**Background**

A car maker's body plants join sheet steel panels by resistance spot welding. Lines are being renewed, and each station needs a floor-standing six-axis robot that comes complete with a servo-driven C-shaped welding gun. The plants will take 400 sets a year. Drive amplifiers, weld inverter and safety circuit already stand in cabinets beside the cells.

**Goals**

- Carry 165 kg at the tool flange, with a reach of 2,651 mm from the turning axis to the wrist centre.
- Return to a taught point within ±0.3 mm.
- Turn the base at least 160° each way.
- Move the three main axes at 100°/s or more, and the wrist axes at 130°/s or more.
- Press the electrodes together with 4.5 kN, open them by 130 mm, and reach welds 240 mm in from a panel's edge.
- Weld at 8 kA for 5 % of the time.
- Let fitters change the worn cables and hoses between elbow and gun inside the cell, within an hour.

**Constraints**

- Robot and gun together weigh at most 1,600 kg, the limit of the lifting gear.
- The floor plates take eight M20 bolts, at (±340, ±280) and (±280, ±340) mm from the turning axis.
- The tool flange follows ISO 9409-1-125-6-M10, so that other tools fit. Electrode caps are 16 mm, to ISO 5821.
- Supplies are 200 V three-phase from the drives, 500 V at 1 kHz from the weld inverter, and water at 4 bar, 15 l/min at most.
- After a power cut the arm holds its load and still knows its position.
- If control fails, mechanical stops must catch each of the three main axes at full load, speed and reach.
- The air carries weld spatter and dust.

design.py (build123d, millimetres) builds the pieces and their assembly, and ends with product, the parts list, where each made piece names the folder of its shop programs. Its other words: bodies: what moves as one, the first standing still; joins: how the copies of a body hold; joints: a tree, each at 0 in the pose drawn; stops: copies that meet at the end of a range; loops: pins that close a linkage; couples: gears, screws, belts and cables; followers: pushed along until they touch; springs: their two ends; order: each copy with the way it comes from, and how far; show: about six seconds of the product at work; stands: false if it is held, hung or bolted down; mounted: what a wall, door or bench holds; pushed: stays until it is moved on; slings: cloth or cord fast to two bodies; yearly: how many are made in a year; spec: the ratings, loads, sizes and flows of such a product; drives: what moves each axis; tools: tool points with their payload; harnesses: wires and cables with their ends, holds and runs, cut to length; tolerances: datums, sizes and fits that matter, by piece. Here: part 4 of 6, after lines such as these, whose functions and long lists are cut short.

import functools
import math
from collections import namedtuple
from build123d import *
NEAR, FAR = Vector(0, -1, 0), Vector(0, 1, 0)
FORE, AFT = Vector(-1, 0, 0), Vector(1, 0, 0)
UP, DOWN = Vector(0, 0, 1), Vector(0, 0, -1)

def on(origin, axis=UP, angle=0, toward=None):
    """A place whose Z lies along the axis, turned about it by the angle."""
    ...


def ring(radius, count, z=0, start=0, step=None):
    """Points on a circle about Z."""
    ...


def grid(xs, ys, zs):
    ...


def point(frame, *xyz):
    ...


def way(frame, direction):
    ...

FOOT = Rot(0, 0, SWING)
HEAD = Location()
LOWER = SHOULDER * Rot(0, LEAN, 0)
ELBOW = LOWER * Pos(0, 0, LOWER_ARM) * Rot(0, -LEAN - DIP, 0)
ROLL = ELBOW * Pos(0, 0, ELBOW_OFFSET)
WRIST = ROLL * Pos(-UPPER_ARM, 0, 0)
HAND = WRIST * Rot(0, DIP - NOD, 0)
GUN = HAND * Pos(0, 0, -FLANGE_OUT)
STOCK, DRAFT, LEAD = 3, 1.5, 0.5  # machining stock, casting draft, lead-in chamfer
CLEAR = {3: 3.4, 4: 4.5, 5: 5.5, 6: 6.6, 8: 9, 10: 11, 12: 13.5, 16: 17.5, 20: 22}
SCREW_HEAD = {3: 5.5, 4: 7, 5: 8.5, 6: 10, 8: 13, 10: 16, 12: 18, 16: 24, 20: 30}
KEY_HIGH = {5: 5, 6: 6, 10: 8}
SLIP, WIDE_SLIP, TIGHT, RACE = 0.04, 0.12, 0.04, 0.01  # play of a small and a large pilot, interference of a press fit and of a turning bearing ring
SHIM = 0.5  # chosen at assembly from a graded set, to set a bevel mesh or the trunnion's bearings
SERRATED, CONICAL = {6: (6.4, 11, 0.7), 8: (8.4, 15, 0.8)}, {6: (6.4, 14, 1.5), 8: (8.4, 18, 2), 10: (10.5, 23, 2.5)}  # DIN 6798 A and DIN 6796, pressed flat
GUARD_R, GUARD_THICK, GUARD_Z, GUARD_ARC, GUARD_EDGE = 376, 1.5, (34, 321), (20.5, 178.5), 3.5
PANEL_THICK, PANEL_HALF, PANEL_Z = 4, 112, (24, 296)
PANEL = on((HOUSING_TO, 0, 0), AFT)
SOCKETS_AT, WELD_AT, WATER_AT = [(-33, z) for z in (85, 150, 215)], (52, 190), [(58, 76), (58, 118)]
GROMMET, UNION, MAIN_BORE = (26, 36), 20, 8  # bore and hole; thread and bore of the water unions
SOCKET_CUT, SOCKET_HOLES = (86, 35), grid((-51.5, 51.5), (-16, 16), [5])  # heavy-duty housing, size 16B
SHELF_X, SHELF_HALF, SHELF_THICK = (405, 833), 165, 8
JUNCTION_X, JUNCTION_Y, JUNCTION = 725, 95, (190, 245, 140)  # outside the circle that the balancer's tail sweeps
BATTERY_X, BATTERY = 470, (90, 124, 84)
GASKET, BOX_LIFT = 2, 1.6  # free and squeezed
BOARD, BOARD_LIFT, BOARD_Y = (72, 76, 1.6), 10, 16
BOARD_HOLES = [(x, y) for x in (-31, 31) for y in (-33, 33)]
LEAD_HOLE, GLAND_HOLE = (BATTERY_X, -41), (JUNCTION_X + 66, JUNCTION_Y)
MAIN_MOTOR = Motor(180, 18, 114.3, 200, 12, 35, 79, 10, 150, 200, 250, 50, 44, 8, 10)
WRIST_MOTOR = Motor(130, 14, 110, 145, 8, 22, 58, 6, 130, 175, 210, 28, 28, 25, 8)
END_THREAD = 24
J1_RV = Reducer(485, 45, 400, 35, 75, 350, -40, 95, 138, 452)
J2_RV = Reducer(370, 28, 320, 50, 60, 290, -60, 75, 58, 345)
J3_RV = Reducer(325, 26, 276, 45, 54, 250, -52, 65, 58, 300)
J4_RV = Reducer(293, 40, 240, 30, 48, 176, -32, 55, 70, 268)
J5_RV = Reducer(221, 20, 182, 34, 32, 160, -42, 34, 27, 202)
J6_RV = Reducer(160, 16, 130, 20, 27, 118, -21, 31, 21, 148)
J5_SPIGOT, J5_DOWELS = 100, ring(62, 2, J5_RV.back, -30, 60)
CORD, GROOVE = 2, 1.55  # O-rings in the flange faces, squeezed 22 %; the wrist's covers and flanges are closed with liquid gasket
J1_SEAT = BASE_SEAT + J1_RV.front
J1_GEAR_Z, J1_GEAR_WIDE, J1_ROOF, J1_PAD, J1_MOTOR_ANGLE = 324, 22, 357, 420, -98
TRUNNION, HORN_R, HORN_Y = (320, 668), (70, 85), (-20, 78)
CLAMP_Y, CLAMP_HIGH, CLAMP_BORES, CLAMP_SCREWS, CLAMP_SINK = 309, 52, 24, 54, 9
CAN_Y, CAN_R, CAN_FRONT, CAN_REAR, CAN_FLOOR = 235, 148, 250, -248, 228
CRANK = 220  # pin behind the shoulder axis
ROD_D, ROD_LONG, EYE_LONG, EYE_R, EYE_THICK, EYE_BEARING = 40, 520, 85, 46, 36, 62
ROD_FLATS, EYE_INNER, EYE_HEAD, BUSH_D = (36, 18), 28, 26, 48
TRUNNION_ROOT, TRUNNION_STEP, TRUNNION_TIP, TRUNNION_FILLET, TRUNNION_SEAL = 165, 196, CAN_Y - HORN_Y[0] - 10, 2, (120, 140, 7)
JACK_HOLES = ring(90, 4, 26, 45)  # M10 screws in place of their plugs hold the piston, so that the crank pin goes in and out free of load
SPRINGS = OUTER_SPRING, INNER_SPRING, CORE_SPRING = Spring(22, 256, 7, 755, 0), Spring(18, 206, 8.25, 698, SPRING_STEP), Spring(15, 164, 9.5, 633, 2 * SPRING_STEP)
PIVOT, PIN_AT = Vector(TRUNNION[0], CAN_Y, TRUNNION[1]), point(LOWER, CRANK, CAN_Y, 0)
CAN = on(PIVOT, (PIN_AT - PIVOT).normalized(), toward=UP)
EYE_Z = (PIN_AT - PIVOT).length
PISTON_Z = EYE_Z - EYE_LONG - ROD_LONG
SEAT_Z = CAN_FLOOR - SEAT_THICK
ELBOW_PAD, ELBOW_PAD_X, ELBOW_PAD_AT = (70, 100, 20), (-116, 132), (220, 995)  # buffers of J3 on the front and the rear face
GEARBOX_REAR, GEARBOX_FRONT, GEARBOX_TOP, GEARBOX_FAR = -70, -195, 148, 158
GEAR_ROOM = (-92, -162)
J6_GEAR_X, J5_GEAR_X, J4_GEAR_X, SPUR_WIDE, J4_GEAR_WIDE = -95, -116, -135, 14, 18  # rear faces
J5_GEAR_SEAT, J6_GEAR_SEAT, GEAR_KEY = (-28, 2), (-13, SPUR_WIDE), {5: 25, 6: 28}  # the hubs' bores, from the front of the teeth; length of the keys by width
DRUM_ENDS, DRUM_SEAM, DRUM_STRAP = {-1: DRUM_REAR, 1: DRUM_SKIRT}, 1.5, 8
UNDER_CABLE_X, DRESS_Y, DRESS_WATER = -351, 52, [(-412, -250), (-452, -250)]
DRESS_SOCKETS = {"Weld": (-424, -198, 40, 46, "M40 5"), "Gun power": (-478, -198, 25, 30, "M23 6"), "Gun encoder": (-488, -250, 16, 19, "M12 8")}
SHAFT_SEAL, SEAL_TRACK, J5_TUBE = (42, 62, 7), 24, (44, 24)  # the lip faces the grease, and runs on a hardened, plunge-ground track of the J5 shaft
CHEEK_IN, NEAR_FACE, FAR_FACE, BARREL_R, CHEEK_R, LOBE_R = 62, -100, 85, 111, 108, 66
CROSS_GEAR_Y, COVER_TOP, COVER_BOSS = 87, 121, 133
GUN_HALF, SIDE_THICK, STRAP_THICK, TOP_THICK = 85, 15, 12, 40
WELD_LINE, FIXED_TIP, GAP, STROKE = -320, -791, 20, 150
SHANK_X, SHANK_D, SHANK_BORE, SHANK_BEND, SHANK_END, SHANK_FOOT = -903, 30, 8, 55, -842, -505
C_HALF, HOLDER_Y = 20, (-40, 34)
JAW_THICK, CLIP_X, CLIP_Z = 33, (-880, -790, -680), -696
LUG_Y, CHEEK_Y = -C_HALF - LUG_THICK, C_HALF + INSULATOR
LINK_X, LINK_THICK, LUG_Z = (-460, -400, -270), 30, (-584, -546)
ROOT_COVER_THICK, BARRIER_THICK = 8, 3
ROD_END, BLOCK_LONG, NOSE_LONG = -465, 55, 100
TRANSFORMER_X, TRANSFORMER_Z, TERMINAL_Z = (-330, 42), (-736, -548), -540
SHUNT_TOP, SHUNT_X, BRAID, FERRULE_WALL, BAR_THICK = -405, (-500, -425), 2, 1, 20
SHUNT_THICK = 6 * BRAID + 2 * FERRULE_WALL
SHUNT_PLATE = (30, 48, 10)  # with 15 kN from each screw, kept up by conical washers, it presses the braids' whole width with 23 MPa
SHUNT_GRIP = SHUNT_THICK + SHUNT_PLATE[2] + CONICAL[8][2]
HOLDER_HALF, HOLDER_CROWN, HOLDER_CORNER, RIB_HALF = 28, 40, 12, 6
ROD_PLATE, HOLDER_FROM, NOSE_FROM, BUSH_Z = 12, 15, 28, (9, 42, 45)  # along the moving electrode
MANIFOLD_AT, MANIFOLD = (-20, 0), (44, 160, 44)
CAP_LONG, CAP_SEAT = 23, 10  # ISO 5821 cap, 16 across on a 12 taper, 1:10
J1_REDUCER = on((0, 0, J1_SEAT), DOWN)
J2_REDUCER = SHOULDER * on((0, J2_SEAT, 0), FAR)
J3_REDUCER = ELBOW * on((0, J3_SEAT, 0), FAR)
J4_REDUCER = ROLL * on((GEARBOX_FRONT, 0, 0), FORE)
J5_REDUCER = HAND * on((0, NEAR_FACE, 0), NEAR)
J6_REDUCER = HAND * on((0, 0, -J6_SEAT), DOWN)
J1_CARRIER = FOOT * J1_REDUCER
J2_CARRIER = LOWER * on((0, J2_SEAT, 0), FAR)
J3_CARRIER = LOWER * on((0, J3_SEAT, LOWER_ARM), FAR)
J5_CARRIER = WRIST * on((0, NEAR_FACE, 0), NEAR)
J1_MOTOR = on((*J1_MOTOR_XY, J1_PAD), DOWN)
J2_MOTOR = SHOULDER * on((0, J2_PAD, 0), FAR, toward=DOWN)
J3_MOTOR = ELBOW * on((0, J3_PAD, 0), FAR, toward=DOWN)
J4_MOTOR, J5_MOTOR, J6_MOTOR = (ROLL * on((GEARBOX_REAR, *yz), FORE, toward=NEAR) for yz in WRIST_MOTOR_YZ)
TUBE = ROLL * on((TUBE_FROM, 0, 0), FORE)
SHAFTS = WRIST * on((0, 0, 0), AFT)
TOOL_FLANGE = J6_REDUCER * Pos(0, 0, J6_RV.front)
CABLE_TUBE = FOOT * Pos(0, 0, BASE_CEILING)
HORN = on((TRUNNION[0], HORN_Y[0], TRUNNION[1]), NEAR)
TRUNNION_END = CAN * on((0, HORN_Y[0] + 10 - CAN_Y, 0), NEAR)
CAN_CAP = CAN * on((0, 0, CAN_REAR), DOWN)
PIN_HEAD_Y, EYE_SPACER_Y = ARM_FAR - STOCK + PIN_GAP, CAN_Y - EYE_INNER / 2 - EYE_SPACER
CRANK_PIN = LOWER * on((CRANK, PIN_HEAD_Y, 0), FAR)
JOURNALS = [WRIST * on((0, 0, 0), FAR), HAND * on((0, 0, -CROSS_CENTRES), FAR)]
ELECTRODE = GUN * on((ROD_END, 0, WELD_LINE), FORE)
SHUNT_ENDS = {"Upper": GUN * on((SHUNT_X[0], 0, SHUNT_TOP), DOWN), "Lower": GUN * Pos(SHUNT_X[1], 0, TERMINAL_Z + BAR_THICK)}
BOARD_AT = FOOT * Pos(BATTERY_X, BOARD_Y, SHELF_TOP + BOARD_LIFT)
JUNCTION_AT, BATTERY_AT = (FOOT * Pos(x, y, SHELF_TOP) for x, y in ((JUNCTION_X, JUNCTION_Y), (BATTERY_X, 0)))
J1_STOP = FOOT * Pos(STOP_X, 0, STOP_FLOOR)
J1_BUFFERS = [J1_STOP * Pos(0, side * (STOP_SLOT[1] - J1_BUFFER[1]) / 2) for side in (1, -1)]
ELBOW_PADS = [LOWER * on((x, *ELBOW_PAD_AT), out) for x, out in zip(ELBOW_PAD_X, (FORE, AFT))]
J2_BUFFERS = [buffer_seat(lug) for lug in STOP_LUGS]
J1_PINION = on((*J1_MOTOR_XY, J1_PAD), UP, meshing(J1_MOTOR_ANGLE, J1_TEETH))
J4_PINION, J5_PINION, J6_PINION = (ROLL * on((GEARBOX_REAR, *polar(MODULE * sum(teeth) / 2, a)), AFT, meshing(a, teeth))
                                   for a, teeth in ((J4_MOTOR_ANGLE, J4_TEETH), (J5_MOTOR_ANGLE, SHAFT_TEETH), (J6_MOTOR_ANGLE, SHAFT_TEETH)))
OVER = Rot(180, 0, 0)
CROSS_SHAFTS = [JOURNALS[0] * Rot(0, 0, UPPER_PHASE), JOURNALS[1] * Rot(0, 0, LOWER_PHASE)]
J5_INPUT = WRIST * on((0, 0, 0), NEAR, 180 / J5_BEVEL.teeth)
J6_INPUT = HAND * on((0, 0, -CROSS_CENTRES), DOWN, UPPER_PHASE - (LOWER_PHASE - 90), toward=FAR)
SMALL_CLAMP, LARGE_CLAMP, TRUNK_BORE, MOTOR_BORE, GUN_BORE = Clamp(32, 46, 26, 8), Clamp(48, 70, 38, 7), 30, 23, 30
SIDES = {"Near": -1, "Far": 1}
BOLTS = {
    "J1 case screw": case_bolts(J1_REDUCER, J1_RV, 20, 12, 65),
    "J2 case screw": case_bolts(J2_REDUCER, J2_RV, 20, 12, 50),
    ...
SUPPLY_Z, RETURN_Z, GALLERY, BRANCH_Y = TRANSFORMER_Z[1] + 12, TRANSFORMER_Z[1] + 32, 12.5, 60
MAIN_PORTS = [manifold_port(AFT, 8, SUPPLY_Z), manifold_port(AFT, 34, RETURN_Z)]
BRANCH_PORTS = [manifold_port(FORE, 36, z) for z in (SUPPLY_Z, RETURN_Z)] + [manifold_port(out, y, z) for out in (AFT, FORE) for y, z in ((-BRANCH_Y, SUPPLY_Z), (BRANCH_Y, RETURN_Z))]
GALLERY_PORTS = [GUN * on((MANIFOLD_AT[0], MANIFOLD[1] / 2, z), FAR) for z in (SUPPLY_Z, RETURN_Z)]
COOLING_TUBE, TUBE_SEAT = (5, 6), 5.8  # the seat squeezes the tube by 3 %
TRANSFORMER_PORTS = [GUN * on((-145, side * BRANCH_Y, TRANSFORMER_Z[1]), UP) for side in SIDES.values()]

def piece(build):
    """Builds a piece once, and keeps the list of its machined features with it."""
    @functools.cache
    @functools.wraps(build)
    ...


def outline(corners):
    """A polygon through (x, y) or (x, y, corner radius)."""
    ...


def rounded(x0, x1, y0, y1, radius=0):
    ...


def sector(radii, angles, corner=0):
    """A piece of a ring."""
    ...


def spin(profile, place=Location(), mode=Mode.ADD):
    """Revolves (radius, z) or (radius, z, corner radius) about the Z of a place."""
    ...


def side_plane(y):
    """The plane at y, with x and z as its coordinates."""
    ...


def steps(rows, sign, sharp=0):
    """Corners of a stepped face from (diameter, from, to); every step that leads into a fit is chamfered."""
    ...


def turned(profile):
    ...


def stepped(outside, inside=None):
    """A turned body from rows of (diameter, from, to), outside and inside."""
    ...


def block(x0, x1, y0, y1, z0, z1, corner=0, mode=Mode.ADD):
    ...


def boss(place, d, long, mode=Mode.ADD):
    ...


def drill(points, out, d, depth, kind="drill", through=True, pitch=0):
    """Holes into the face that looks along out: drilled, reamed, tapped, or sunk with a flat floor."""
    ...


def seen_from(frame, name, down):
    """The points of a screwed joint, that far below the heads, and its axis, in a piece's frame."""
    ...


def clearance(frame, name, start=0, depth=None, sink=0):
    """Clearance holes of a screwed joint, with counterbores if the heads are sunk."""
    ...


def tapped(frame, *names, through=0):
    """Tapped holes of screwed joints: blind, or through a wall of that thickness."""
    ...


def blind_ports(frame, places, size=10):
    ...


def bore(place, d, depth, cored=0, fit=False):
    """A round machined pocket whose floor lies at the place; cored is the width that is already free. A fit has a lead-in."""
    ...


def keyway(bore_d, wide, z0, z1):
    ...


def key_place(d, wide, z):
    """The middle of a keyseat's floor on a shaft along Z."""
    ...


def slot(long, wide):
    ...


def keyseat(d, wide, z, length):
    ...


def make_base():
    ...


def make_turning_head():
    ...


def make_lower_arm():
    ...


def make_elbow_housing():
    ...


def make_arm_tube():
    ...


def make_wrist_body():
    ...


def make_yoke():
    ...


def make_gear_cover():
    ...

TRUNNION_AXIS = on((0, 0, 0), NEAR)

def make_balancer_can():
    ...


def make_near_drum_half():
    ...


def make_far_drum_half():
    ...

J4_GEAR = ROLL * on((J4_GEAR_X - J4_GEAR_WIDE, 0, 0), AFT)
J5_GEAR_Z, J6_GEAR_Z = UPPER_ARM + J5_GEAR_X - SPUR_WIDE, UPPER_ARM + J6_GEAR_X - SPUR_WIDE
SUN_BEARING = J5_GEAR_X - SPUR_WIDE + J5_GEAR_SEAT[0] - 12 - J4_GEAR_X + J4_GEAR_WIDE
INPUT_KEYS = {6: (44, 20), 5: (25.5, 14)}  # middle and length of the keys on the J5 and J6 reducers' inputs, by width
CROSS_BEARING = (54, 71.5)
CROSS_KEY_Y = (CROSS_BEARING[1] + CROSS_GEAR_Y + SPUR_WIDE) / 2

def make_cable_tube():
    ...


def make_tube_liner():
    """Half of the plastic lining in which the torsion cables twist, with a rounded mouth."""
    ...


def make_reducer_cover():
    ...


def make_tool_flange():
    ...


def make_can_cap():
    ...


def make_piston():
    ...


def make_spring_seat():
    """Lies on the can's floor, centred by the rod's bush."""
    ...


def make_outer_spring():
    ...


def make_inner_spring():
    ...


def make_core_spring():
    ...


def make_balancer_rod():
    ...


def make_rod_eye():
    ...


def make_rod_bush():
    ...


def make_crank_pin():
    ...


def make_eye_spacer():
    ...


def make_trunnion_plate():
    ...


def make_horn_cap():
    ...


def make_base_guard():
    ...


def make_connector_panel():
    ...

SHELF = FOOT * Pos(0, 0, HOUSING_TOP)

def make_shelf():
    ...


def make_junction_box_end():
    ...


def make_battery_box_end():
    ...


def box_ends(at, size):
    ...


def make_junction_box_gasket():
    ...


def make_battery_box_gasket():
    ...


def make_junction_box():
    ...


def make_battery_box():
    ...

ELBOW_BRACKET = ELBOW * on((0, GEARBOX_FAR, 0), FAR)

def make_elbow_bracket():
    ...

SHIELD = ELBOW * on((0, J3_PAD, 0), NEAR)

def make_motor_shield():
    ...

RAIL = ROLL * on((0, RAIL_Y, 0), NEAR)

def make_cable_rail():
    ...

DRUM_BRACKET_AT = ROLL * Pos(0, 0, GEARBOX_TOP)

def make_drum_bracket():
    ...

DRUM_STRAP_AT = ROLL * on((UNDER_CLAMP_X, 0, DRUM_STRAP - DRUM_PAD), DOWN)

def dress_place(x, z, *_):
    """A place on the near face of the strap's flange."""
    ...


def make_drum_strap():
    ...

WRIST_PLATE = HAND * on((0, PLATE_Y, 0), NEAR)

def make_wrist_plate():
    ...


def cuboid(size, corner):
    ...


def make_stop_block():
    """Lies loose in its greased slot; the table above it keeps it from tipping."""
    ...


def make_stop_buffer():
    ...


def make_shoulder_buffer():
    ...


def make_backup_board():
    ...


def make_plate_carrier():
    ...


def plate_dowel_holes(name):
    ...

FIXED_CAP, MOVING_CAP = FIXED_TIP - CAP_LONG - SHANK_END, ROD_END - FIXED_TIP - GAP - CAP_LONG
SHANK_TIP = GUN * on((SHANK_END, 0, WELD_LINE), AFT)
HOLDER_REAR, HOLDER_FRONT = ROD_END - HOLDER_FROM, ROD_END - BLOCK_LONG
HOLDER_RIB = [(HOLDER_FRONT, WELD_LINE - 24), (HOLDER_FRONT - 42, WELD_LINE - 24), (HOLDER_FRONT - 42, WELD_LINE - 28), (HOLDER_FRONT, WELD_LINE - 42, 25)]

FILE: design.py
@piece
def make_moving_holder():
    crown = WELD_LINE + HOLDER_CROWN
    with BuildPart() as holder:
        extrude(on((HOLDER_FRONT, 0, 0), AFT) * outline([(-HOLDER_HALF, SHUNT_TOP), (HOLDER_HALF, SHUNT_TOP), (HOLDER_HALF, crown, HOLDER_CORNER), (-HOLDER_HALF, crown, HOLDER_CORNER)]), HOLDER_REAR - HOLDER_FRONT)
        extrude(side_plane(RIB_HALF) * outline([*HOLDER_RIB, (HOLDER_FRONT, SHUNT_TOP), (HOLDER_REAR, SHUNT_TOP)]), 2 * RIB_HALF)
        bore(GUN.inverse() * ELECTRODE * Pos(0, 0, NOSE_FROM - 1), 36, BLOCK_LONG - NOSE_FROM + 1, fit=True)
        seats = [point(GUN.inverse() * ELECTRODE, x, y, BUSH_Z[1]) for x, y, _ in BOLTS["Rod screw"].points]
        drill([at + FORE * (BLOCK_LONG - BUSH_Z[1]) for at in seats], FORE, 17, BLOCK_LONG - BUSH_Z[1], "sink")
        drill(seats, FORE, 10, BUSH_Z[1] - HOLDER_FROM, "ream")
        tapped(GUN, "Upper shunt screw")
    return holder.part


@piece
def make_insulating_bush():
    """Four of them reach into the rod's end plate, and centre and clock the holder."""
    with BuildPart() as bush:
        turned(steps([(10 - SLIP, BUSH_Z[0] + 0.3, BUSH_Z[1]), (16, *BUSH_Z[1:])], 1) + [(3.1, BUSH_Z[2]), (3.1, BUSH_Z[0] + 0.3)])
    return bush.part


@piece
def make_rod_insulator():
    with BuildPart() as plate:
        block(-HOLDER_HALF, HOLDER_HALF, -HOLDER_CROWN, HOLDER_CROWN + 3, ROD_PLATE, HOLDER_FROM, HOLDER_CORNER)
        drill([(x, y, HOLDER_FROM) for x, y, _ in BOLTS["Rod screw"].points], UP, 10.2, HOLDER_FROM - ROD_PLATE)
    return plate.part


@piece
def make_conductor_bar():
    with BuildPart() as bar:
        block(-440, -270, -25, 25, TERMINAL_Z, TERMINAL_Z + BAR_THICK, 3)
        clearance(GUN, "Bar screw", sink=11)
        tapped(GUN, "Lower shunt screw", through=BAR_THICK)
    return bar.part


@piece
def make_shunt_plate():
    with BuildPart() as plate:
        cuboid(SHUNT_PLATE, 3)
        clearance(SHUNT_ENDS["Lower"] * Pos(0, 0, SHUNT_THICK), "Lower shunt screw", CONICAL[8][2], SHUNT_PLATE[2])
    return plate.part


@piece
def make_conductor_link():
    front, leg, rear = LINK_X
    with BuildPart() as link:
        extrude(side_plane(LUG_Y) * outline([(front, LUG_Z[0], 2), (leg, LUG_Z[0], 2), (leg, TERMINAL_Z, 11), (rear, TERMINAL_Z, 2), (rear, TERMINAL_Z + 30, 2), (-392, TERMINAL_Z + 30, 11), (-408, TERMINAL_Z + 42, 4), (front, TERMINAL_Z + 42, 2)]), LINK_THICK)
        clearance(GUN, "Link screw")
        tapped(GUN, "Link foot screw", through=LINK_THICK)
        tapped(GUN, "Pole earth screw")
    return link.part


@piece
def make_pole_barrier():
    """Stands between the braids and the link, which is the other pole."""
    with BuildPart() as plate:
        extrude(side_plane(LUG_Y + BARRIER_THICK) * rounded(LINK_X[0], LINK_X[2] + 6, TERMINAL_Z - 4, TERMINAL_Z + 46, 4), BARRIER_THICK)
    return plate.part


@piece
def make_manifold():
    (x, y), (long, wide, high) = MANIFOLD_AT, MANIFOLD
    with BuildPart() as manifold:
        block(x - long / 2, x + long / 2, y - wide / 2, y + wide / 2, TRANSFORMER_Z[1], TRANSFORMER_Z[1] + high, 3)
        blind_ports(GUN, BRANCH_PORTS)
        blind_ports(GUN, MAIN_PORTS + GALLERY_PORTS, 14)
        for z, end in ((SUPPLY_Z, -BRANCH_Y - 4), (RETURN_Z, 28)):
            drill([(x, wide / 2, z)], FAR, GALLERY, wide / 2 - end, through=False)
        for ports, d in ((MAIN_PORTS, 10), (BRANCH_PORTS, 7)):
            for port in (GUN.inverse() * at for at in ports):
                drill([port.position], way(port, UP), d, long / 2)
        clearance(GUN, "Manifold screw")
    return manifold.part


# ======== Bought units

@functools.cache
def make_screw(size, length):
    with BuildPart() as screw:
        spin([(0, -length), (size / 2 - 0.4, -length), (size / 2, 0.4 - length), (size / 2, 0), (SCREW_HEAD[size] / 2, 0), (SCREW_HEAD[size] / 2, size), (0, size)])
        with BuildSketch(Plane.XY.offset(size)):
            RegularPolygon(0.42 * size, 6, major_radius=False)
        extrude(amount=-0.55 * size, mode=Mode.SUBTRACT)
    return screw.part


@functools.cache
def make_set_screw(size, length):
    with BuildPart() as screw:
        spin([(0, -length), (size / 2 - 0.6, -length), (size / 2, 0.6 - length), (size / 2, 0), (0, 0)])
        with BuildSketch():
            RegularPolygon(size / 4, 6, major_radius=False)
        extrude(amount=-0.39 * size, mode=Mode.SUBTRACT)
    return screw.part


@functools.cache
def make_ring(inner, outer, wide):
    with BuildPart() as body:
        spin([(inner / 2, 0), (outer / 2, 0), (outer / 2, wide), (inner / 2, wide)])
    return body.part


@functools.cache
def make_circlip(groove, outside, thick):
    with BuildPart() as clip:
        extrude(sector((groove / 2, outside / 2), (20, 340)), thick)
    return clip.part


BEARINGS = {"6903": (17, 21.2, 30, 7), "6003": (17, 22.8, 35, 10), "6808": (40, 44, 52, 7), "6826": (130, 142, 165, 18), "6916": (80, 90, 110, 16),
            "3203": (17, 28, 40, 17.5), "3208": (40, 54, 80, 30.2), "32018": (90, 116, 140, 32), "33013": (65, 82, 100, 27)}  # bore, race, outside, width


def raceway(number, play):
    """Where the two rings of a bearing part; the row of balls or rollers goes with the inner one."""
    _, race, outside, wide = BEARINGS[number]
    edge = wide / 4 - play / 2
    return [(race / 2 + play / 2, 0), (race / 2 + play / 2, edge), ((race + outside) / 4 + play / 2, edge), ((race + outside) / 4 + play / 2, wide - edge), (race / 2 + play / 2, wide - edge), (race / 2 + play / 2, wide)]


def inner_ring(number):
    bore_d, _, _, wide = BEARINGS[number]
    with BuildPart() as race:
        edge = TRUNNION_FILLET if number == "32018" else LEAD
        spin(raceway(number, 0) + [(bore_d / 2 + edge, wide), (bore_d / 2, wide - edge), (bore_d / 2, edge), (bore_d / 2 + edge, 0)])
    return race.part


def outer_ring(number):
    _, _, outside, wide = BEARINGS[number]
    with BuildPart() as race:
        spin(raceway(number, 0.1) + steps([(outside, 0, wide)], 1)[::-1])
    return race.part


@functools.cache
def make_lip_seal(shaft, outside, wide):
    with BuildPart() as seal:
        spin([(shaft / 2 + 1, 0), (outside / 2, 0), (outside / 2, wide), (outside / 2 - 2, wide), (outside / 2 - 2, 2), (shaft / 2 + 3, 2), (shaft / 2 + 3, wide - 1), (shaft / 2, wide - 1), (shaft / 2, wide - 3)])
    return seal.part


HUB_SEALS, TUBE_RING, SHANK_RING = {"J1": 160, "J2": 66, "J3": 66, "J4": 110, "J6": 66}, 110, 18  # bores of the O-rings on the carriers' faces, the cable tube and the bent shank


def seal_bore(unit):
    return round(unit.pilot + 3)


@functools.cache
def make_o_ring(inner):
    with BuildPart() as seal:
        Torus((inner + CORD) / 2, CORD / 2)
    return seal.part


def seal_groove(inner, z, side):
    r = (inner + CORD) / 2
    spin([(r - 1.4, z), (r + 1.4, z), (r + 1.4, z + GROOVE * side), (r - 1.4, z + GROOVE * side)], mode=Mode.SUBTRACT)


@functools.cache
def make_key(wide, length):
    with BuildPart() as key:
        extrude(slot(length, wide), KEY_HIGH[wide])
    return key.part


def fitted_key(d, wide, z, length):
    extrude(key_place(d, wide, z) * slot(length, wide), KEY_HIGH[wide])


def socket(place, d, long):
    """A round socket whose mouth lies at the place."""
    boss(place * OVER, d, long)
    boss(place * OVER, d - 5, 1, Mode.SUBTRACT)


def sockets_of(motor):
    """The mouths of a motor's power and encoder sockets."""
    if motor == MAIN_MOTOR:
        return on((98, 0, 26 - motor.brake), AFT), on((84, 0, 24 - motor.length), AFT)
    return on((44, 0, -motor.brake - 16), DOWN), on((-12, 0, -motor.length - 12), DOWN)


@functools.cache
def make_motor_stator(motor):
    half, flat = motor.flange / 2, motor.circle / 2 - SCREW_HEAD[motor.screw] / 2 - 2
    with BuildPart() as stator:
        block(-half, half, -half, half, -motor.plate, 0, 22)
        boss(Location(), motor.pilot - WIDE_SLIP, 5)
        with BuildSketch(Plane.XY.offset(-motor.stack)):
            Rectangle(motor.flange - 4, motor.flange - 4)
            Rectangle(2 * flat, 2 * flat, rotation=45, mode=Mode.INTERSECT)
            with PolarLocations(half - 2, 4):
                with GridLocations(0, half / 4, 1, 3):
                    Rectangle(5, 6, mode=Mode.SUBTRACT)
        extrude(amount=motor.stack - motor.plate)
        boss(Pos(0, 0, -motor.stack), motor.shaft + 0.1, motor.stack + 5, Mode.SUBTRACT)
        boss(Pos(0, 0, -1), motor.collar + 2, 6, Mode.SUBTRACT)
        boss(Pos(0, 0, 14 - motor.stack), half + 2, motor.stack - motor.plate - 28, Mode.SUBTRACT)
        seal_groove(seal_bore(motor), 0, -1)
        drill(ring(motor.circle / 2, 4, 0, 45), UP, CLEAR[motor.screw], motor.plate)
    return stator.part


@functools.cache
def make_motor_brake(motor):
    r = 0.45 * motor.flange
    with BuildPart() as brake:
        spin([(9, -motor.brake), (r, -motor.brake, 5), (r, -motor.stack), (r - 14, -motor.stack), (r - 14, -motor.stack - 8), (9, -motor.stack - 8)])
        socket(sockets_of(motor)[0], 40 if motor == MAIN_MOTOR else 27, 22)
    return brake.part


@functools.cache
def make_motor_encoder(motor):
    r = 68 if motor == MAIN_MOTOR else 28
    with BuildPart() as encoder:
        spin([(0, -motor.length), (r, -motor.length, 6), (r, -motor.brake), (r - 5, -motor.brake), (r - 5, 12 - motor.length), (0, 12 - motor.length)])
        socket(sockets_of(motor)[1], 20, 19)
    return encoder.part


@functools.cache
def make_motor_rotor(motor):
    with BuildPart() as rotor:  # code disc, brake disc, magnets, shoulder, keyed shaft
        stepped([(40, -motor.brake - 14, -motor.brake - 12), (16, -motor.brake - 12, -motor.stack - 7), (0.9 * motor.flange - 32, -motor.stack - 7, -motor.stack - 1), (motor.shaft, -motor.stack - 1, 15 - motor.stack),
                 (motor.flange / 2, 15 - motor.stack, -motor.plate - 15), (motor.shaft, -motor.plate - 15, 0), (motor.collar, 0, motor.shoulder), (motor.shaft, motor.shoulder, motor.shaft_out)])
        fitted_key(motor.shaft, motor.key, motor.shaft_out - 3 - motor.key_long / 2, motor.key_long)
        drill([(0, 0, motor.shaft_out)], UP, motor.end_screw, END_THREAD, "tap", False)
    return rotor.part


@functools.cache
def make_reducer_case(unit, screws):
    bolts = BOLTS[screws]
    with BuildPart() as case:
        stepped([(unit.pilot - WIDE_SLIP, -unit.pilot_long, 0), (unit.flange, 0, unit.thick), (unit.pilot, unit.thick, unit.nose)], [(unit.carrier + 0.1, -unit.pilot_long, unit.nose)])
        seal_groove(seal_bore(unit), 0, 1)
        drill([(x, y, unit.thick) for x, y, _ in bolts.points], UP, CLEAR[bolts.size], unit.thick)
    return case.part


CARRIERS = {"J1": J1_CARRIER, "J2": J2_CARRIER, "J3": J3_CARRIER, "J4": J4_REDUCER, "J5": J5_CARRIER, "J6": J6_REDUCER}


@functools.cache
def make_reducer_carrier(unit, joint):
    with BuildPart() as carrier:
        stepped([(unit.carrier - WIDE_SLIP, unit.back, unit.front)], [(unit.bore, unit.back, unit.front)])
        if joint not in ("J2", "J3"):
            boss(Pos(0, 0, -10.05), unit.bore + 8.1, 6.1, Mode.SUBTRACT)
        if joint in HUB_SEALS:
            seal_groove(HUB_SEALS[joint], unit.front, -1)
        if joint == "J5":
            clearance(CARRIERS[joint], "J5 output screw", sink=16)
            spin(steps([(J5_SPIGOT - SLIP, unit.back - 3.5, unit.back + 2)], 1) + [(30, unit.back + 2), (30, unit.back - 3.5)])
            drill(J5_DOWELS, DOWN, 12, 13, "ream", False)
        else:
            tapped(CARRIERS[joint], f"{joint} output screw")
    return carrier.part


def input_bearing(frame, place, unit):
    """The race by which a reducer's input runs in its carrier."""
    spin([(unit.bore / 2 - 3, -10), (unit.bore / 2 + 4, -10), (unit.bore / 2 + 4, -4), (unit.bore / 2 - 3, -4)], frame.inverse() * place)


@functools.cache
def make_j1_sun():
    with BuildPart() as sun:
        stepped([(136, J1_SEAT, J1_GEAR_Z - 12), (180, J1_GEAR_Z - 12, J1_GEAR_Z), (130, J1_GEAR_Z, J1_ROOF + 18)], [(114, J1_SEAT, J1_ROOF + 18)])
        input_bearing(HEAD, J1_REDUCER, J1_RV)
        tapped(HEAD, "J1 gear screw", through=12)
    return sun.part


@functools.cache
def make_j4_sun():
    with BuildPart() as sun:
        stepped([(68, -52, -8), (92, -8, 0), (62, 0, J4_GEAR_WIDE)], [(47, -52, SUN_BEARING), (52 - RACE, SUN_BEARING, SUN_BEARING + 8), (54, SUN_BEARING + 8, J4_GEAR_WIDE)])
        input_bearing(J4_GEAR, J4_REDUCER, J4_RV)
        tapped(J4_GEAR, "J4 gear screw", through=8)
    return sun.part


@functools.cache
def make_input_gear():
    start, out = MAIN_MOTOR.shoulder + 1, MAIN_MOTOR.shaft_out
    with BuildPart() as gear:
        stepped([(55, start, out + 26), (44, out + 26, out + 70)], [(MAIN_MOTOR.shaft, start, out), (CLEAR[10], out, out + 70)])
        keyway(MAIN_MOTOR.shaft, MAIN_MOTOR.key, start, out)
    return gear.part


def make_input_shaft(frame, place, unit, d, key, z0, z1, z2):
    with BuildPart() as shaft:
        stepped([(d + TIGHT / 2, z0, z1 + SHIM), (d + 5, z1 + SHIM, z2)])
        input_bearing(frame, place, unit)
        keyseat(d, key, *INPUT_KEYS[key])
    return shaft.part


def make_eye_ring(d, wide, ball):
    """A ring of the spherical plain bearing, between its round seat and the ball."""
    edge = math.sqrt(ball ** 2 - wide ** 2) / 2
    with BuildPart() as race:
        with BuildSketch(Plane.XZ):
            with BuildLine():
                Polyline((edge, -wide / 2), (d / 2, -wide / 2), (d / 2, wide / 2), (edge, wide / 2))
                ThreePointArc((edge, wide / 2), (ball / 2, 0), (edge, -wide / 2))
            make_face()
        revolve(axis=Axis.Z)
    return race.part

def clamp_body(half, high, bores, screws, sink):
    extrude(side_plane(15) * rounded(-half, half, 0, high, 2), 30)
    for x, d in bores:
        spin([(0, -15), (d / 2 + 3, -15), (d / 2, -10), (d / 2, 10), (d / 2 + 3, 15), (0, 15)], on((x, 0, high / 2), FAR), Mode.SUBTRACT)
    drill(grid((-screws, screws), [0], [high]), UP, CLEAR[6], high)
    drill(grid((-screws, screws), [0], [high]), UP, 11, sink, "sink")


@functools.cache
def make_twin_clamp(motor_bore):
    with BuildPart() as clamp:
        clamp_body(CLAMP_SCREWS + 10, CLAMP_HIGH, [(-CLAMP_BORES, motor_bore), (CLAMP_BORES, SMALL_CLAMP.bore)], CLAMP_SCREWS, CLAMP_SINK)
    return clamp.part


@functools.cache
def make_clamp(size):
    with BuildPart() as clamp:
        clamp_body(size.screws + 10, size.high, [(0, size.bore)], size.screws, size.sink)
    return clamp.part


@functools.cache
def make_panel_socket():
    with BuildPart() as housing:
        block(-56.5, 56.5, -21.5, 21.5, 0, 5, 4)
        block(-46.5, 46.5, -21, 21, 5, 29, 4)
        block(-42, 42, -17, 17, -14, 0, 3)
        block(-42, 42, -17, 17, 17, 29, 3, Mode.SUBTRACT)
        drill(SOCKET_HOLES, UP, CLEAR[4], 5)
    return housing.part


@functools.cache
def make_grommet():
    with BuildPart() as grommet:
        inner, hole = (d / 2 for d in GROMMET)
        spin([(inner, -3), (hole + 2, -3), (hole + 2, 0), (hole, 0), (hole, PANEL_THICK), (hole + 3, PANEL_THICK), (hole + 3, PANEL_THICK + 3), (inner, PANEL_THICK + 3)])
    return grommet.part


def hexagon(flats, z0, z1):
    with BuildSketch(Plane.XY.offset(z0)) as sketch:
        RegularPolygon(flats / 2, 6, major_radius=False)
    extrude(sketch.sketch, z1 - z0)


@functools.cache
def make_bulkhead_union():
    with BuildPart() as union:
        boss(Pos(0, 0, -22), UNION, 48)
        hexagon(27, PANEL_THICK, PANEL_THICK + 7)
        boss(Pos(0, 0, -22), MAIN_BORE, 48, Mode.SUBTRACT)
    return union.part


@functools.cache
def make_round_socket(size, flats):
    with BuildPart() as body:
        boss(Pos(0, 0, -30), size, 30)
        hexagon(flats, 0, 5)
        socket(Pos(0, 0, 18), size - 2, 13)
    return body.part


@functools.cache
def make_thin_nut(size, flats, high):
    with BuildPart() as nut:
        hexagon(flats, 0, high)
        boss(Location(), size, high, Mode.SUBTRACT)
    return nut.part


@functools.cache
def make_feed_gland():
    """Takes the cable from the weld inverter into the junction box."""
    with BuildPart() as gland:
        spin([(0, -30), (17, -30, 6), (17, 0), (16, 0), (16, 15), (0, 15)])
        hexagon(36, -5, 0)
        hexagon(36, -20, -10)
        boss(Pos(0, 0, -30), 21, 45, Mode.SUBTRACT)
    return gland.part


@functools.cache
def make_lead_bush():
    with BuildPart() as bush:
        spin([(9.5, 0), (12.7, 0), (12.7, SHELF_THICK), (14, SHELF_THICK), (14, SHELF_THICK + 2), (9.5, SHELF_THICK + 2)])
    return bush.part


@functools.cache
def make_standoff():
    with BuildPart() as post:
        hexagon(5.5, -BOARD_LIFT, 0)
        boss(Pos(0, 0, -BOARD_LIFT - 6), 3, 6)
        boss(Pos(0, 0, -7), 3, 7, Mode.SUBTRACT)
    return post.part


@functools.cache
def make_weld_terminal():
    with BuildPart() as terminal:
        block(-40, 40, -74, 74, 0, 12, 6)
        block(-32, 32, -50, 50, 12, 45, 4)
        for y in (-32, 0, 32):
            boss(Pos(0, y, 45), 10, 20)
        socket(on((0, 0, -22), DOWN), 46, 22)
        drill(BOLTS["Terminal screw"].points, UP, CLEAR[6], 12)
    return terminal.part


FITTING_OUT, ELBOW_OUT = (0, 0, 22), (20, 0, 16)


@functools.cache
def make_fitting(size=10, flats=15, passage=6):
    with BuildPart() as fitting:
        boss(Pos(0, 0, -7), size, 7)
        hexagon(flats, 0, 7)
        boss(Pos(0, 0, 7), flats - 0.5, FITTING_OUT[2] - 7)
        boss(Pos(0, 0, -7), passage, 30, Mode.SUBTRACT)
    return fitting.part


@functools.cache
def make_elbow_fitting():
    branch = on((0, 0, ELBOW_OUT[2]), AFT)
    with BuildPart() as fitting:
        stepped([(10, -7, 0), (16, 0, 25)])
        boss(branch, 14, ELBOW_OUT[0])
        boss(Pos(0, 0, -7), 6, 27, Mode.SUBTRACT)
        boss(branch, 5.5, ELBOW_OUT[0], Mode.SUBTRACT)
    return fitting.part


@functools.cache
def make_hose_clip():
    with BuildPart() as clip:
        block(-7, 7, -8, 21, 0, 4, 2)
        block(-7, 7, -8, 8, 0, 16, 2)
        boss(on((-8, 0, 8), AFT), 10, 16, Mode.SUBTRACT)
        drill([(0, 14, 4)], UP, CLEAR[5], 4)
    return clip.part


@functools.cache
def make_elbow_pad():
    wide, long, thick = ELBOW_PAD
    with BuildPart() as pad:
        block(-wide / 2, wide / 2, -long / 2, long / 2, 0, thick, 6)
        chamfer(pad.faces().sort_by(Axis.Z)[-1].edges(), 3)
        clearance(ELBOW_PADS[0], "Elbow pad screw A", sink=thick - BOLTS["Elbow pad screw A"].grip)
    return pad.part


def sunk_heads(points, out, size):
    """The heads of a bought unit's own screws, in their counterbores."""
    drill(points, out, SCREW_HEAD[size] + 2, size + 1, "sink")
    with Locations(*[on(Vector(p) - out * (size + 1), out) for p in points]):
        add(make_screw(size, 2))


@functools.cache
def make_actuator_body():
    with BuildPart() as body:
        extrude(on((-315, 0, 0), AFT) * rounded(-60, 60, -382, -232, 10), 140)
        extrude(side_plane(GUN_HALF) * outline([(-275, -372, 6), (-182, -372, 6), (-182, -275, 6), (-215, -275, 6), (-275, -325, 6)]), 2 * GUN_HALF)
        extrude(on((-175, 0, 0), AFT) * rounded(-54, 54, -376, -266, 14), 415)
        extrude(on((140, 0, 0), AFT) * rounded(-56, 56, -380, -238, 14), 100)
        extrude(on((240, 0, 0), AFT) * outline([(-172, -420, 14), (60, -400, 14), (60, -236, 14), (-50, -236, 40), (-172, -268, 14)]), 74)  # belt case
        extrude(on((314, 0, 0), AFT) * rounded(-45, 45, -420, -318, 8), 190)  # cover of the screw's tail
        boss(on((-315, 0, WELD_LINE), AFT), 50.1, 400, Mode.SUBTRACT)
        tapped(GUN, "Near actuator screw", "Far actuator screw")
        plate_dowel_holes("Actuator body")
        sunk_heads(grid([-315], (-44, 44), (-366, -250)), FORE, 8)
        sunk_heads(grid([314], (-150, -70), (-395, -290)), AFT, 6)
        for side in SIDES.values():
            sunk_heads(grid([-295], [60 * side], (-283, -350)), FAR * side, 10)
    return body.part


GUN_MOTOR = on((240, -114, -348), FORE)
GUN_SOCKETS = [on((150, -184, -330), FORE), on((110, -180, -372), FORE)]


@functools.cache
def make_actuator_motor():
    with BuildPart() as motor:
        extrude(GUN_MOTOR * rounded(-55, 55, -55, 55, 10), 16)
        extrude(GUN_MOTOR * rounded(-53, 53, -53, 53, 24), 205)
        spin([(0, 205), (50, 205), (50, 250, 4), (42, 250), (42, 282, 8), (0, 282)], GUN_MOTOR)
        for place, d in zip(GUN_SOCKETS, (27, 20)):
            socket(place, d, 40)
            boss(place * on((0, 0, -28), AFT), d - 2, 30)
    return motor.part


@functools.cache
def make_actuator_rod():
    with BuildPart() as rod:
        stepped([(50, -400, 1)])
        block(-HOLDER_HALF, HOLDER_HALF, -HOLDER_CROWN, HOLDER_CROWN, 0, ROD_PLATE, HOLDER_CORNER)
        drill([(x, y, ROD_PLATE) for x, y, _ in BOLTS["Rod screw"].points], UP, 10, ROD_PLATE - BUSH_Z[0], "sink")
        tapped(ELECTRODE, "Rod screw", through=BUSH_Z[0])
    return rod.part


PRIMARY_SOCKET = on((TRANSFORMER_X[1] + 14, -25, -655), AFT)
TRANSFORMER_SCREWS = [f"{side} {joint} screw" for side in SIDES for joint in ("transformer", "cap", "strap")] + ["Bar screw", "Link screw", "Case earth screw", "Manifold screw", "Small clamp screw D"]


@functools.cache
def make_transformer():
    with BuildPart() as unit:
        block(TRANSFORMER_X[0], -158, -GUN_HALF, GUN_HALF, *TRANSFORMER_Z)
        extrude(on((-158, 0, 0), AFT) * rounded(-80, 80, *TRANSFORMER_Z, 5), TRANSFORMER_X[1] + 158)
        for y0, y1 in ((-25, 25), (-60, -30)):
            block(TRANSFORMER_X[0] + 4, -270, y0, y1, TRANSFORMER_Z[1], TERMINAL_Z)
        for side in SIDES.values():  # seam and screws of the side lids
            lid = side_plane(80 * side)
            extrude(lid * rounded(-120, 32, -716, -562, 8), 1.5 * side, mode=Mode.SUBTRACT)
            extrude(lid * rounded(-118, 30, -714, -564, 6), 1.5 * side)
            sunk_heads(grid((-104, 16), [80 * side], (-700, -578)), FAR * side, 5)
        socket(PRIMARY_SOCKET, 46, 14)
        tapped(GUN, *TRANSFORMER_SCREWS)
        blind_ports(GUN, TRANSFORMER_PORTS)
    return unit.part


def make_shunt(layer):
    """One of the six braids that carry the current to the moving electrode."""
    low, turn = TERMINAL_Z + BAR_THICK, -160
    r, (long, wide, _) = (SHUNT_TOP - low) / 2 - 0.5, SHUNT_PLATE
    outer, inner = ([(SHUNT_X[0] - long / 2, SHUNT_TOP - e), (turn - e, SHUNT_TOP - e, r - e), (turn - e, low + e, r - e), (SHUNT_X[1] - long / 2, low + e)]
                    for e in (FERRULE_WALL + layer * BRAID, FERRULE_WALL + (layer + 1) * BRAID))
    with BuildPart() as shunt:
        extrude(side_plane(wide / 2) * outline(outer + inner[::-1]), wide)
        for end in ("Upper", "Lower"):
            drill(*seen_from(GUN, f"{end} shunt screw", SHUNT_GRIP - SHUNT_THICK), 8, SHUNT_THICK)
    return shunt.part


def make_shunt_ferrule():
    """Presses the ends of the six braids into one solid contact."""
    long, half, wall = SHUNT_PLATE[0], SHUNT_PLATE[1] / 2, FERRULE_WALL
    with BuildPart() as ferrule:
        extrude(Plane.YZ * rounded(-half - wall, half + wall, 0, SHUNT_THICK, wall), long / 2, both=True)
        extrude(Plane.YZ * rounded(-half, half, wall, SHUNT_THICK - wall, 0), long / 2, both=True, mode=Mode.SUBTRACT)
        clearance(SHUNT_ENDS["Lower"], "Lower shunt screw", SHUNT_GRIP - SHUNT_THICK)
    return ferrule.part


@functools.cache
def make_electrode_cap():
    with BuildPart() as cap:
        spin([(6, 0), (8, 0), (8, CAP_LONG, 5.5), (0, CAP_LONG), (0, CAP_SEAT + 4), (6 - CAP_SEAT / 20, CAP_SEAT + 2), (6 - CAP_SEAT / 20, CAP_SEAT)])
    return cap.part


COOLING_FROM = 90


def slant(cap):
    """Cuts a cooling tube off aslant inside its cap: the cap keeps it in its seat, and can't shut it."""
    split(bisect_by=Plane(cap * Pos(0, 0, CAP_SEAT) * Rot(-30, 0, 0)), keep=Keep.BOTTOM)


@functools.cache
def make_bent_cooling_tube():
    with BuildPart() as tube:
        with BuildLine(Plane.XZ):
            FilletPolyline((SHANK_X, SHANK_FOOT - 24), (SHANK_X, WELD_LINE), (FIXED_TIP, WELD_LINE), radius=SHANK_BEND)
        with BuildSketch(Pos(SHANK_X, 0, SHANK_FOOT - 24)):
            Circle(COOLING_TUBE[1] / 2)
            Circle(COOLING_TUBE[0] / 2, mode=Mode.SUBTRACT)
        sweep()
        slant(GUN.inverse() * SHANK_TIP * Pos(0, 0, FIXED_CAP))
    return tube.part


@functools.cache
def make_straight_cooling_tube():
    with BuildPart() as tube:
        add(Pos(0, 0, COOLING_FROM) * make_ring(*COOLING_TUBE, MOVING_CAP + CAP_LONG - COOLING_FROM))
        slant(Pos(0, 0, MOVING_CAP))
    return tube.part


# ======== The robot

J1_PINION_AT, J4_PINION_AT = J1_PINION * Pos(0, 0, J1_GEAR_Z - 2 - J1_PAD), J4_PINION * Pos(0, 0, J4_GEAR_X - J4_GEAR_WIDE - 1 - GEARBOX_REAR)
WRIST_PINIONS = [J5_PINION * Pos(0, 0, J5_GEAR_X - SPUR_WIDE - GEARBOX_REAR), J6_PINION * Pos(0, 0, J6_GEAR_X - GEARBOX_REAR) * OVER]
MAIN_MOTORS, WRIST_MOTORS = [J1_MOTOR, J2_MOTOR, J3_MOTOR], [J4_MOTOR, J5_MOTOR, J6_MOTOR]
MAIN_ROTORS, WRIST_ROTORS = [J1_PINION * OVER, J2_MOTOR, J3_MOTOR], [at * OVER for at in (J4_PINION, J5_PINION, J6_PINION)]
PISTON_AT = CAN * Pos(0, 0, PISTON_Z)
BEARING_PLACES = {"6826": [Pos(0, 0, J1_ROOF)],
                  "32018": [CAN * TRUNNION_AXIS * Pos(0, 0, TRUNNION_ROOT)],
                  "33013": [HORN * Pos(0, 0, -37 - SHIM)],
                  "6808": [J4_GEAR * Pos(0, 0, SUN_BEARING)],
                  "6003": [ROLL * on((GEAR_ROOM[0], 0, 0), AFT)],
                  "3208": [SHAFTS * Pos(0, 0, 54)],
                  "6903": [SHAFTS * Pos(0, 0, z) for z in (37, 44)],
                  "3203": [at * Pos(0, 0, CROSS_BEARING[0]) for at in JOURNALS],
                  "6916": [JOURNALS[0] * Pos(0, 0, CHEEK_IN + 2)]}
SMALL_GEAR_SEATS = [(SHAFTS, J6_GEAR_Z)] + [(at, CROSS_GEAR_Y) for at in CROSS_SHAFTS]
SMALL_GEAR_KEYS = [(SHAFTS, J6_GEAR_Z + sum(J6_GEAR_SEAT) / 2)] + [(at, CROSS_KEY_Y) for at in CROSS_SHAFTS]
HOSE_CLIPS = [GUN * on((x, s * C_HALF, CLIP_Z), FAR * s, toward=FORE * s) for s in SIDES.values() for x in CLIP_X]
UNIONS = [(FOOT * PANEL * Pos(*at, PANEL_THICK), PANEL_THICK) for at in WATER_AT] + [(dress_place(*at), DRUM_STRAP) for at in DRESS_WATER]


def bolted(name):
    bolts = BOLTS[name]
    return [bolts.frame * on(at, bolts.out) * make_screw(bolts.size, bolts.length) for at in bolts.points]


def under_heads(name, washer):
    bolts = BOLTS[name]
    return [bolts.frame * on(at, -bolts.out) * make_ring(*washer[bolts.size]) for at in bolts.points]


def placed(places, shape, z=0):
    return [at * Pos(0, 0, z) * shape for at in places]


def dress_socket(name):
    return dress_place(*DRESS_SOCKETS[name]) * make_round_socket(*DRESS_SOCKETS[name][2:4])


def dress_nut(name):
    return dress_place(*DRESS_SOCKETS[name]) * Pos(0, 0, -DRUM_STRAP - 5) * make_thin_nut(*DRESS_SOCKETS[name][2:4], 5)


def rings(number, make):
    return placed(BEARING_PLACES[number], make(number))


if __name__ == "__main__":
    assembly = Compound(children=[
        FOOT * make_base(),  # Base-1
        *placed([FOOT, FOOT * Rot(0, 0, -sum(GUARD_ARC))], make_base_guard()),  # Base guard
        FOOT * PANEL * make_connector_panel(),  # Connector panel-1
        *[FOOT * PANEL * Pos(*at, PANEL_THICK) * make_panel_socket() for at in SOCKETS_AT],  # Panel socket
        FOOT * PANEL * Pos(*WELD_AT) * make_grommet(),  # Grommet-1
        *under_heads("Earth screw", SERRATED),  # Earth lock washer
        *under_heads("Bonding screw", SERRATED),  # Bonding lock washer
        *under_heads("Shelf screw", SERRATED),  # Shelf lock washer
        *under_heads("Junction box screw", SERRATED),  # Box lock washer
        *[at * Pos(0, 0, -PANEL_THICK) * make_bulkhead_union() for at, _ in UNIONS],  # Bulkhead union
        *[at * Pos(0, 0, -thick - 10) * make_thin_nut(UNION, 30, 10) for at, thick in UNIONS],  # Union nut
        SHELF * make_shelf(),  # Shelf-1
        JUNCTION_AT * Pos(0, 0, BOX_LIFT) * make_junction_box(),  # Junction box-1
        *placed(box_ends(JUNCTION_AT, JUNCTION), make_junction_box_end()),  # Junction box end
        JUNCTION_AT * make_junction_box_gasket(),  # Junction box gasket-1
        JUNCTION_AT * make_weld_terminal(),  # Weld terminal-1
        SHELF * Pos(*GLAND_HOLE) * make_feed_gland(),  # Feed gland-1
        SHELF * Pos(*GLAND_HOLE, SHELF_THICK) * make_thin_nut(32, 36, 5),  # Gland nut-1
        SHELF * Pos(*LEAD_HOLE) * make_lead_bush(),  # Lead grommet-1
        BATTERY_AT * Pos(0, 0, BOX_LIFT) * make_battery_box(),  # Battery box-1
        *placed(box_ends(BATTERY_AT, BATTERY), make_battery_box_end()),  # Battery box end
        BATTERY_AT * make_battery_box_gasket(),  # Battery box gasket-1
        BOARD_AT * make_backup_board(),  # Backup board-1
        *[BOARD_AT * Pos(*at) * make_standoff() for at in BOARD_HOLES],  # Standoff
        CABLE_TUBE * make_cable_tube(),  # Cable tube-1
        *placed([CABLE_TUBE * on((0, 0, -8), DOWN), CABLE_TUBE * Pos(0, 0, 258)], make_tube_liner()),  # Tube liner
        J1_STOP * make_stop_block(),  # Stop block-1
        *placed(J1_BUFFERS, make_stop_buffer()),  # Stop buffer
        HEAD * make_turning_head(),  # Turning head-1
        LOWER * make_lower_arm(),  # Lower arm-1
        *placed(J2_BUFFERS, make_shoulder_buffer()),  # Shoulder buffer
        *placed(ELBOW_PADS, make_elbow_pad()),  # Elbow pad
        ELBOW * make_elbow_housing(),  # Elbow housing-1
        ELBOW_BRACKET * make_elbow_bracket(),  # Elbow bracket-1
        SHIELD * make_motor_shield(),  # Motor shield-1
        DRUM_BRACKET_AT * make_drum_bracket(),  # Drum bracket-1
        ROLL * make_near_drum_half(),  # Near drum half-1
        ROLL * make_far_drum_half(),  # Far drum half-1
        DRUM_STRAP_AT * make_drum_strap(),  # Drum strap-1
        dress_socket("Weld"),  # Weld socket-1
        dress_nut("Weld"),  # Weld socket nut-1
        dress_socket("Gun power"),  # Gun power socket-1
        dress_nut("Gun power"),  # Gun power socket nut-1
        dress_socket("Gun encoder"),  # Gun encoder socket-1
        dress_nut("Gun encoder"),  # Gun encoder socket nut-1
        TUBE * make_arm_tube(),  # Arm tube-1
        RAIL * make_cable_rail(),  # Cable rail-1
        WRIST * make_wrist_body(),  # Wrist body-1
        HAND * make_yoke(),  # Yoke-1
        HAND * make_gear_cover(),  # Gear cover-1
        J5_REDUCER * make_reducer_cover(),  # Reducer cover-1
        HAND * make_plate_carrier(),  # Plate carrier-1
        WRIST_PLATE * make_wrist_plate(),  # Wrist plate-1
        TOOL_FLANGE * make_tool_flange(),  # Tool flange-1
        CAN * make_balancer_can(),  # Balancer can-1
        CAN_CAP * make_can_cap(),  # Can cap-1
        CAN * Pos(0, 0, CAN_FRONT + 20) * make_rod_bush(),  # Rod bush-1
        PISTON_AT * make_piston(),  # Piston-1
        PISTON_AT * make_balancer_rod(),  # Balancer rod-1
        PISTON_AT * make_outer_spring(),  # Outer spring-1
        PISTON_AT * Pos(0, 0, INNER_SPRING.seat) * make_inner_spring(),  # Inner spring-1
        PISTON_AT * Pos(0, 0, CORE_SPRING.seat) * make_core_spring(),  # Core spring-1
        CAN * on((0, 0, SEAT_Z), DOWN) * make_spring_seat(),  # Spring seat-1
        CAN * Pos(0, 0, EYE_Z) * make_rod_eye(),  # Rod eye-1
        PISTON_AT * Pos(0, 0, ROD_LONG - 30) * make_ring(0, 20, 60),  # Rod stud-1
        on(PIN_AT, FAR) * make_eye_ring(EYE_BEARING, 22, 53.1),  # Eye outer ring-1
        on(PIN_AT, FAR) * make_eye_ring(ROD_D, EYE_INNER, 53),  # Eye inner ring-1
        *[CAN_CAP * Pos(at) * make_set_screw(10, 10) for at in JACK_HOLES],  # Jacking plug
        HORN * Pos(0, 0, -10 - SHIM) * make_ring(65.2, 80, SHIM),  # Trunnion shim-1
        CRANK_PIN * make_crank_pin(),  # Crank pin-1
        LOWER * on((CRANK, EYE_SPACER_Y, 0), FAR) * make_eye_spacer(),  # Eye spacer-1
        TRUNNION_END * make_trunnion_plate(),  # Trunnion plate-1
        HORN * make_horn_cap(),  # Horn cap-1
        *placed(MAIN_MOTORS, make_motor_stator(MAIN_MOTOR)),  # Main stator
        *placed(MAIN_MOTORS, make_motor_brake(MAIN_MOTOR)),  # Main brake
        *placed(MAIN_MOTORS, make_motor_encoder(MAIN_MOTOR)),  # Main encoder
        *placed(MAIN_ROTORS, make_motor_rotor(MAIN_MOTOR)),  # Main rotor
        *placed(MAIN_MOTORS, make_o_ring(seal_bore(MAIN_MOTOR)), -CORD / 2),  # Main motor O-ring
        *placed(WRIST_MOTORS, make_motor_stator(WRIST_MOTOR)),  # Wrist stator
        *placed(WRIST_MOTORS, make_motor_brake(WRIST_MOTOR)),  # Wrist brake
        *placed(WRIST_MOTORS, make_motor_encoder(WRIST_MOTOR)),  # Wrist encoder
        *placed(WRIST_ROTORS, make_motor_rotor(WRIST_MOTOR)),  # Wrist rotor
        *placed(WRIST_MOTORS, make_o_ring(seal_bore(WRIST_MOTOR)), -CORD / 2),  # Wrist motor O-ring
        J1_REDUCER * make_reducer_case(J1_RV, "J1 case screw"),  # J1 reducer case-1
        CARRIERS["J1"] * make_reducer_carrier(J1_RV, "J1"),  # J1 reducer carrier-1
        HEAD * make_j1_sun(),  # J1 reducer input-1
        J1_REDUCER * Pos(0, 0, CORD / 2) * make_o_ring(seal_bore(J1_RV)),  # J1 O-ring-1
        J2_REDUCER * make_reducer_case(J2_RV, "J2 case screw"),  # J2 reducer case-1
        CARRIERS["J2"] * make_reducer_carrier(J2_RV, "J2"),  # J2 reducer carrier-1
        J2_MOTOR * make_input_gear(),  # J2 reducer input-1
        J2_REDUCER * Pos(0, 0, CORD / 2) * make_o_ring(seal_bore(J2_RV)),  # J2 O-ring-1
        J3_REDUCER * make_reducer_case(J3_RV, "J3 case screw"),  # J3 reducer case-1
        CARRIERS["J3"] * make_reducer_carrier(J3_RV, "J3"),  # J3 reducer carrier-1
        J3_MOTOR * make_input_gear(),  # J3 reducer input-1
        J3_REDUCER * Pos(0, 0, CORD / 2) * make_o_ring(seal_bore(J3_RV)),  # J3 O-ring-1
        J4_REDUCER * make_reducer_case(J4_RV, "J4 case screw"),  # J4 reducer case-1
        CARRIERS["J4"] * make_reducer_carrier(J4_RV, "J4"),  # J4 reducer carrier-1
        J4_GEAR * make_j4_sun(),  # J4 reducer input-1
        J4_REDUCER * Pos(0, 0, CORD / 2) * make_o_ring(seal_bore(J4_RV)),  # J4 O-ring-1
        J5_REDUCER * make_reducer_case(J5_RV, "J5 case screw"),  # J5 reducer case-1
        CARRIERS["J5"] * make_reducer_carrier(J5_RV, "J5"),  # J5 reducer carrier-1
        J5_INPUT * make_input_shaft(J5_INPUT, J5_REDUCER, J5_RV, 20, 6, 32, 56, 125),  # J5 reducer input-1
        J5_REDUCER * Pos(0, 0, CORD / 2) * make_o_ring(seal_bore(J5_RV)),  # J5 O-ring-1
        *[J5_CARRIER * Pos(at) * Pos(0, 0, -12) * make_ring(0, 12, 24) for at in J5_DOWELS],  # J5 dowel
        J6_REDUCER * make_reducer_case(J6_RV, "J6 case screw"),  # J6 reducer case-1
        CARRIERS["J6"] * make_reducer_carrier(J6_RV, "J6"),  # J6 reducer carrier-1
        J6_INPUT * make_input_shaft(J6_INPUT, J6_REDUCER, J6_RV, 14, 5, 17, 34, 80),  # J6 reducer input-1
        J6_REDUCER * Pos(0, 0, CORD / 2) * make_o_ring(seal_bore(J6_RV)),  # J6 O-ring-1
        J1_CARRIER * Pos(0, 0, J1_RV.front - GROOVE / 2) * make_o_ring(HUB_SEALS["J1"]),  # J1 carrier O-ring-1
        *[CARRIERS[k] * Pos(0, 0, rv.front - GROOVE / 2) * make_o_ring(HUB_SEALS[k]) for k, rv in (("J2", J2_RV), ("J3", J3_RV), ("J6", J6_RV))],  # Carrier O-ring
        J4_REDUCER * Pos(0, 0, J4_RV.front - GROOVE / 2) * make_o_ring(HUB_SEALS["J4"]),  # J4 carrier O-ring-1
        CABLE_TUBE * Pos(0, 0, CORD / 2) * make_o_ring(TUBE_RING),  # Cable tube O-ring-1
        TUBE * Pos(0, 0, SHAFT_SEAL[2]) * OVER * make_lip_seal(*SHAFT_SEAL),  # Shaft seal-1
        CAN * TRUNNION_AXIS * Pos(0, 0, CAN_Y - HORN_Y[1]) * make_lip_seal(*TRUNNION_SEAL),  # Trunnion seal-1
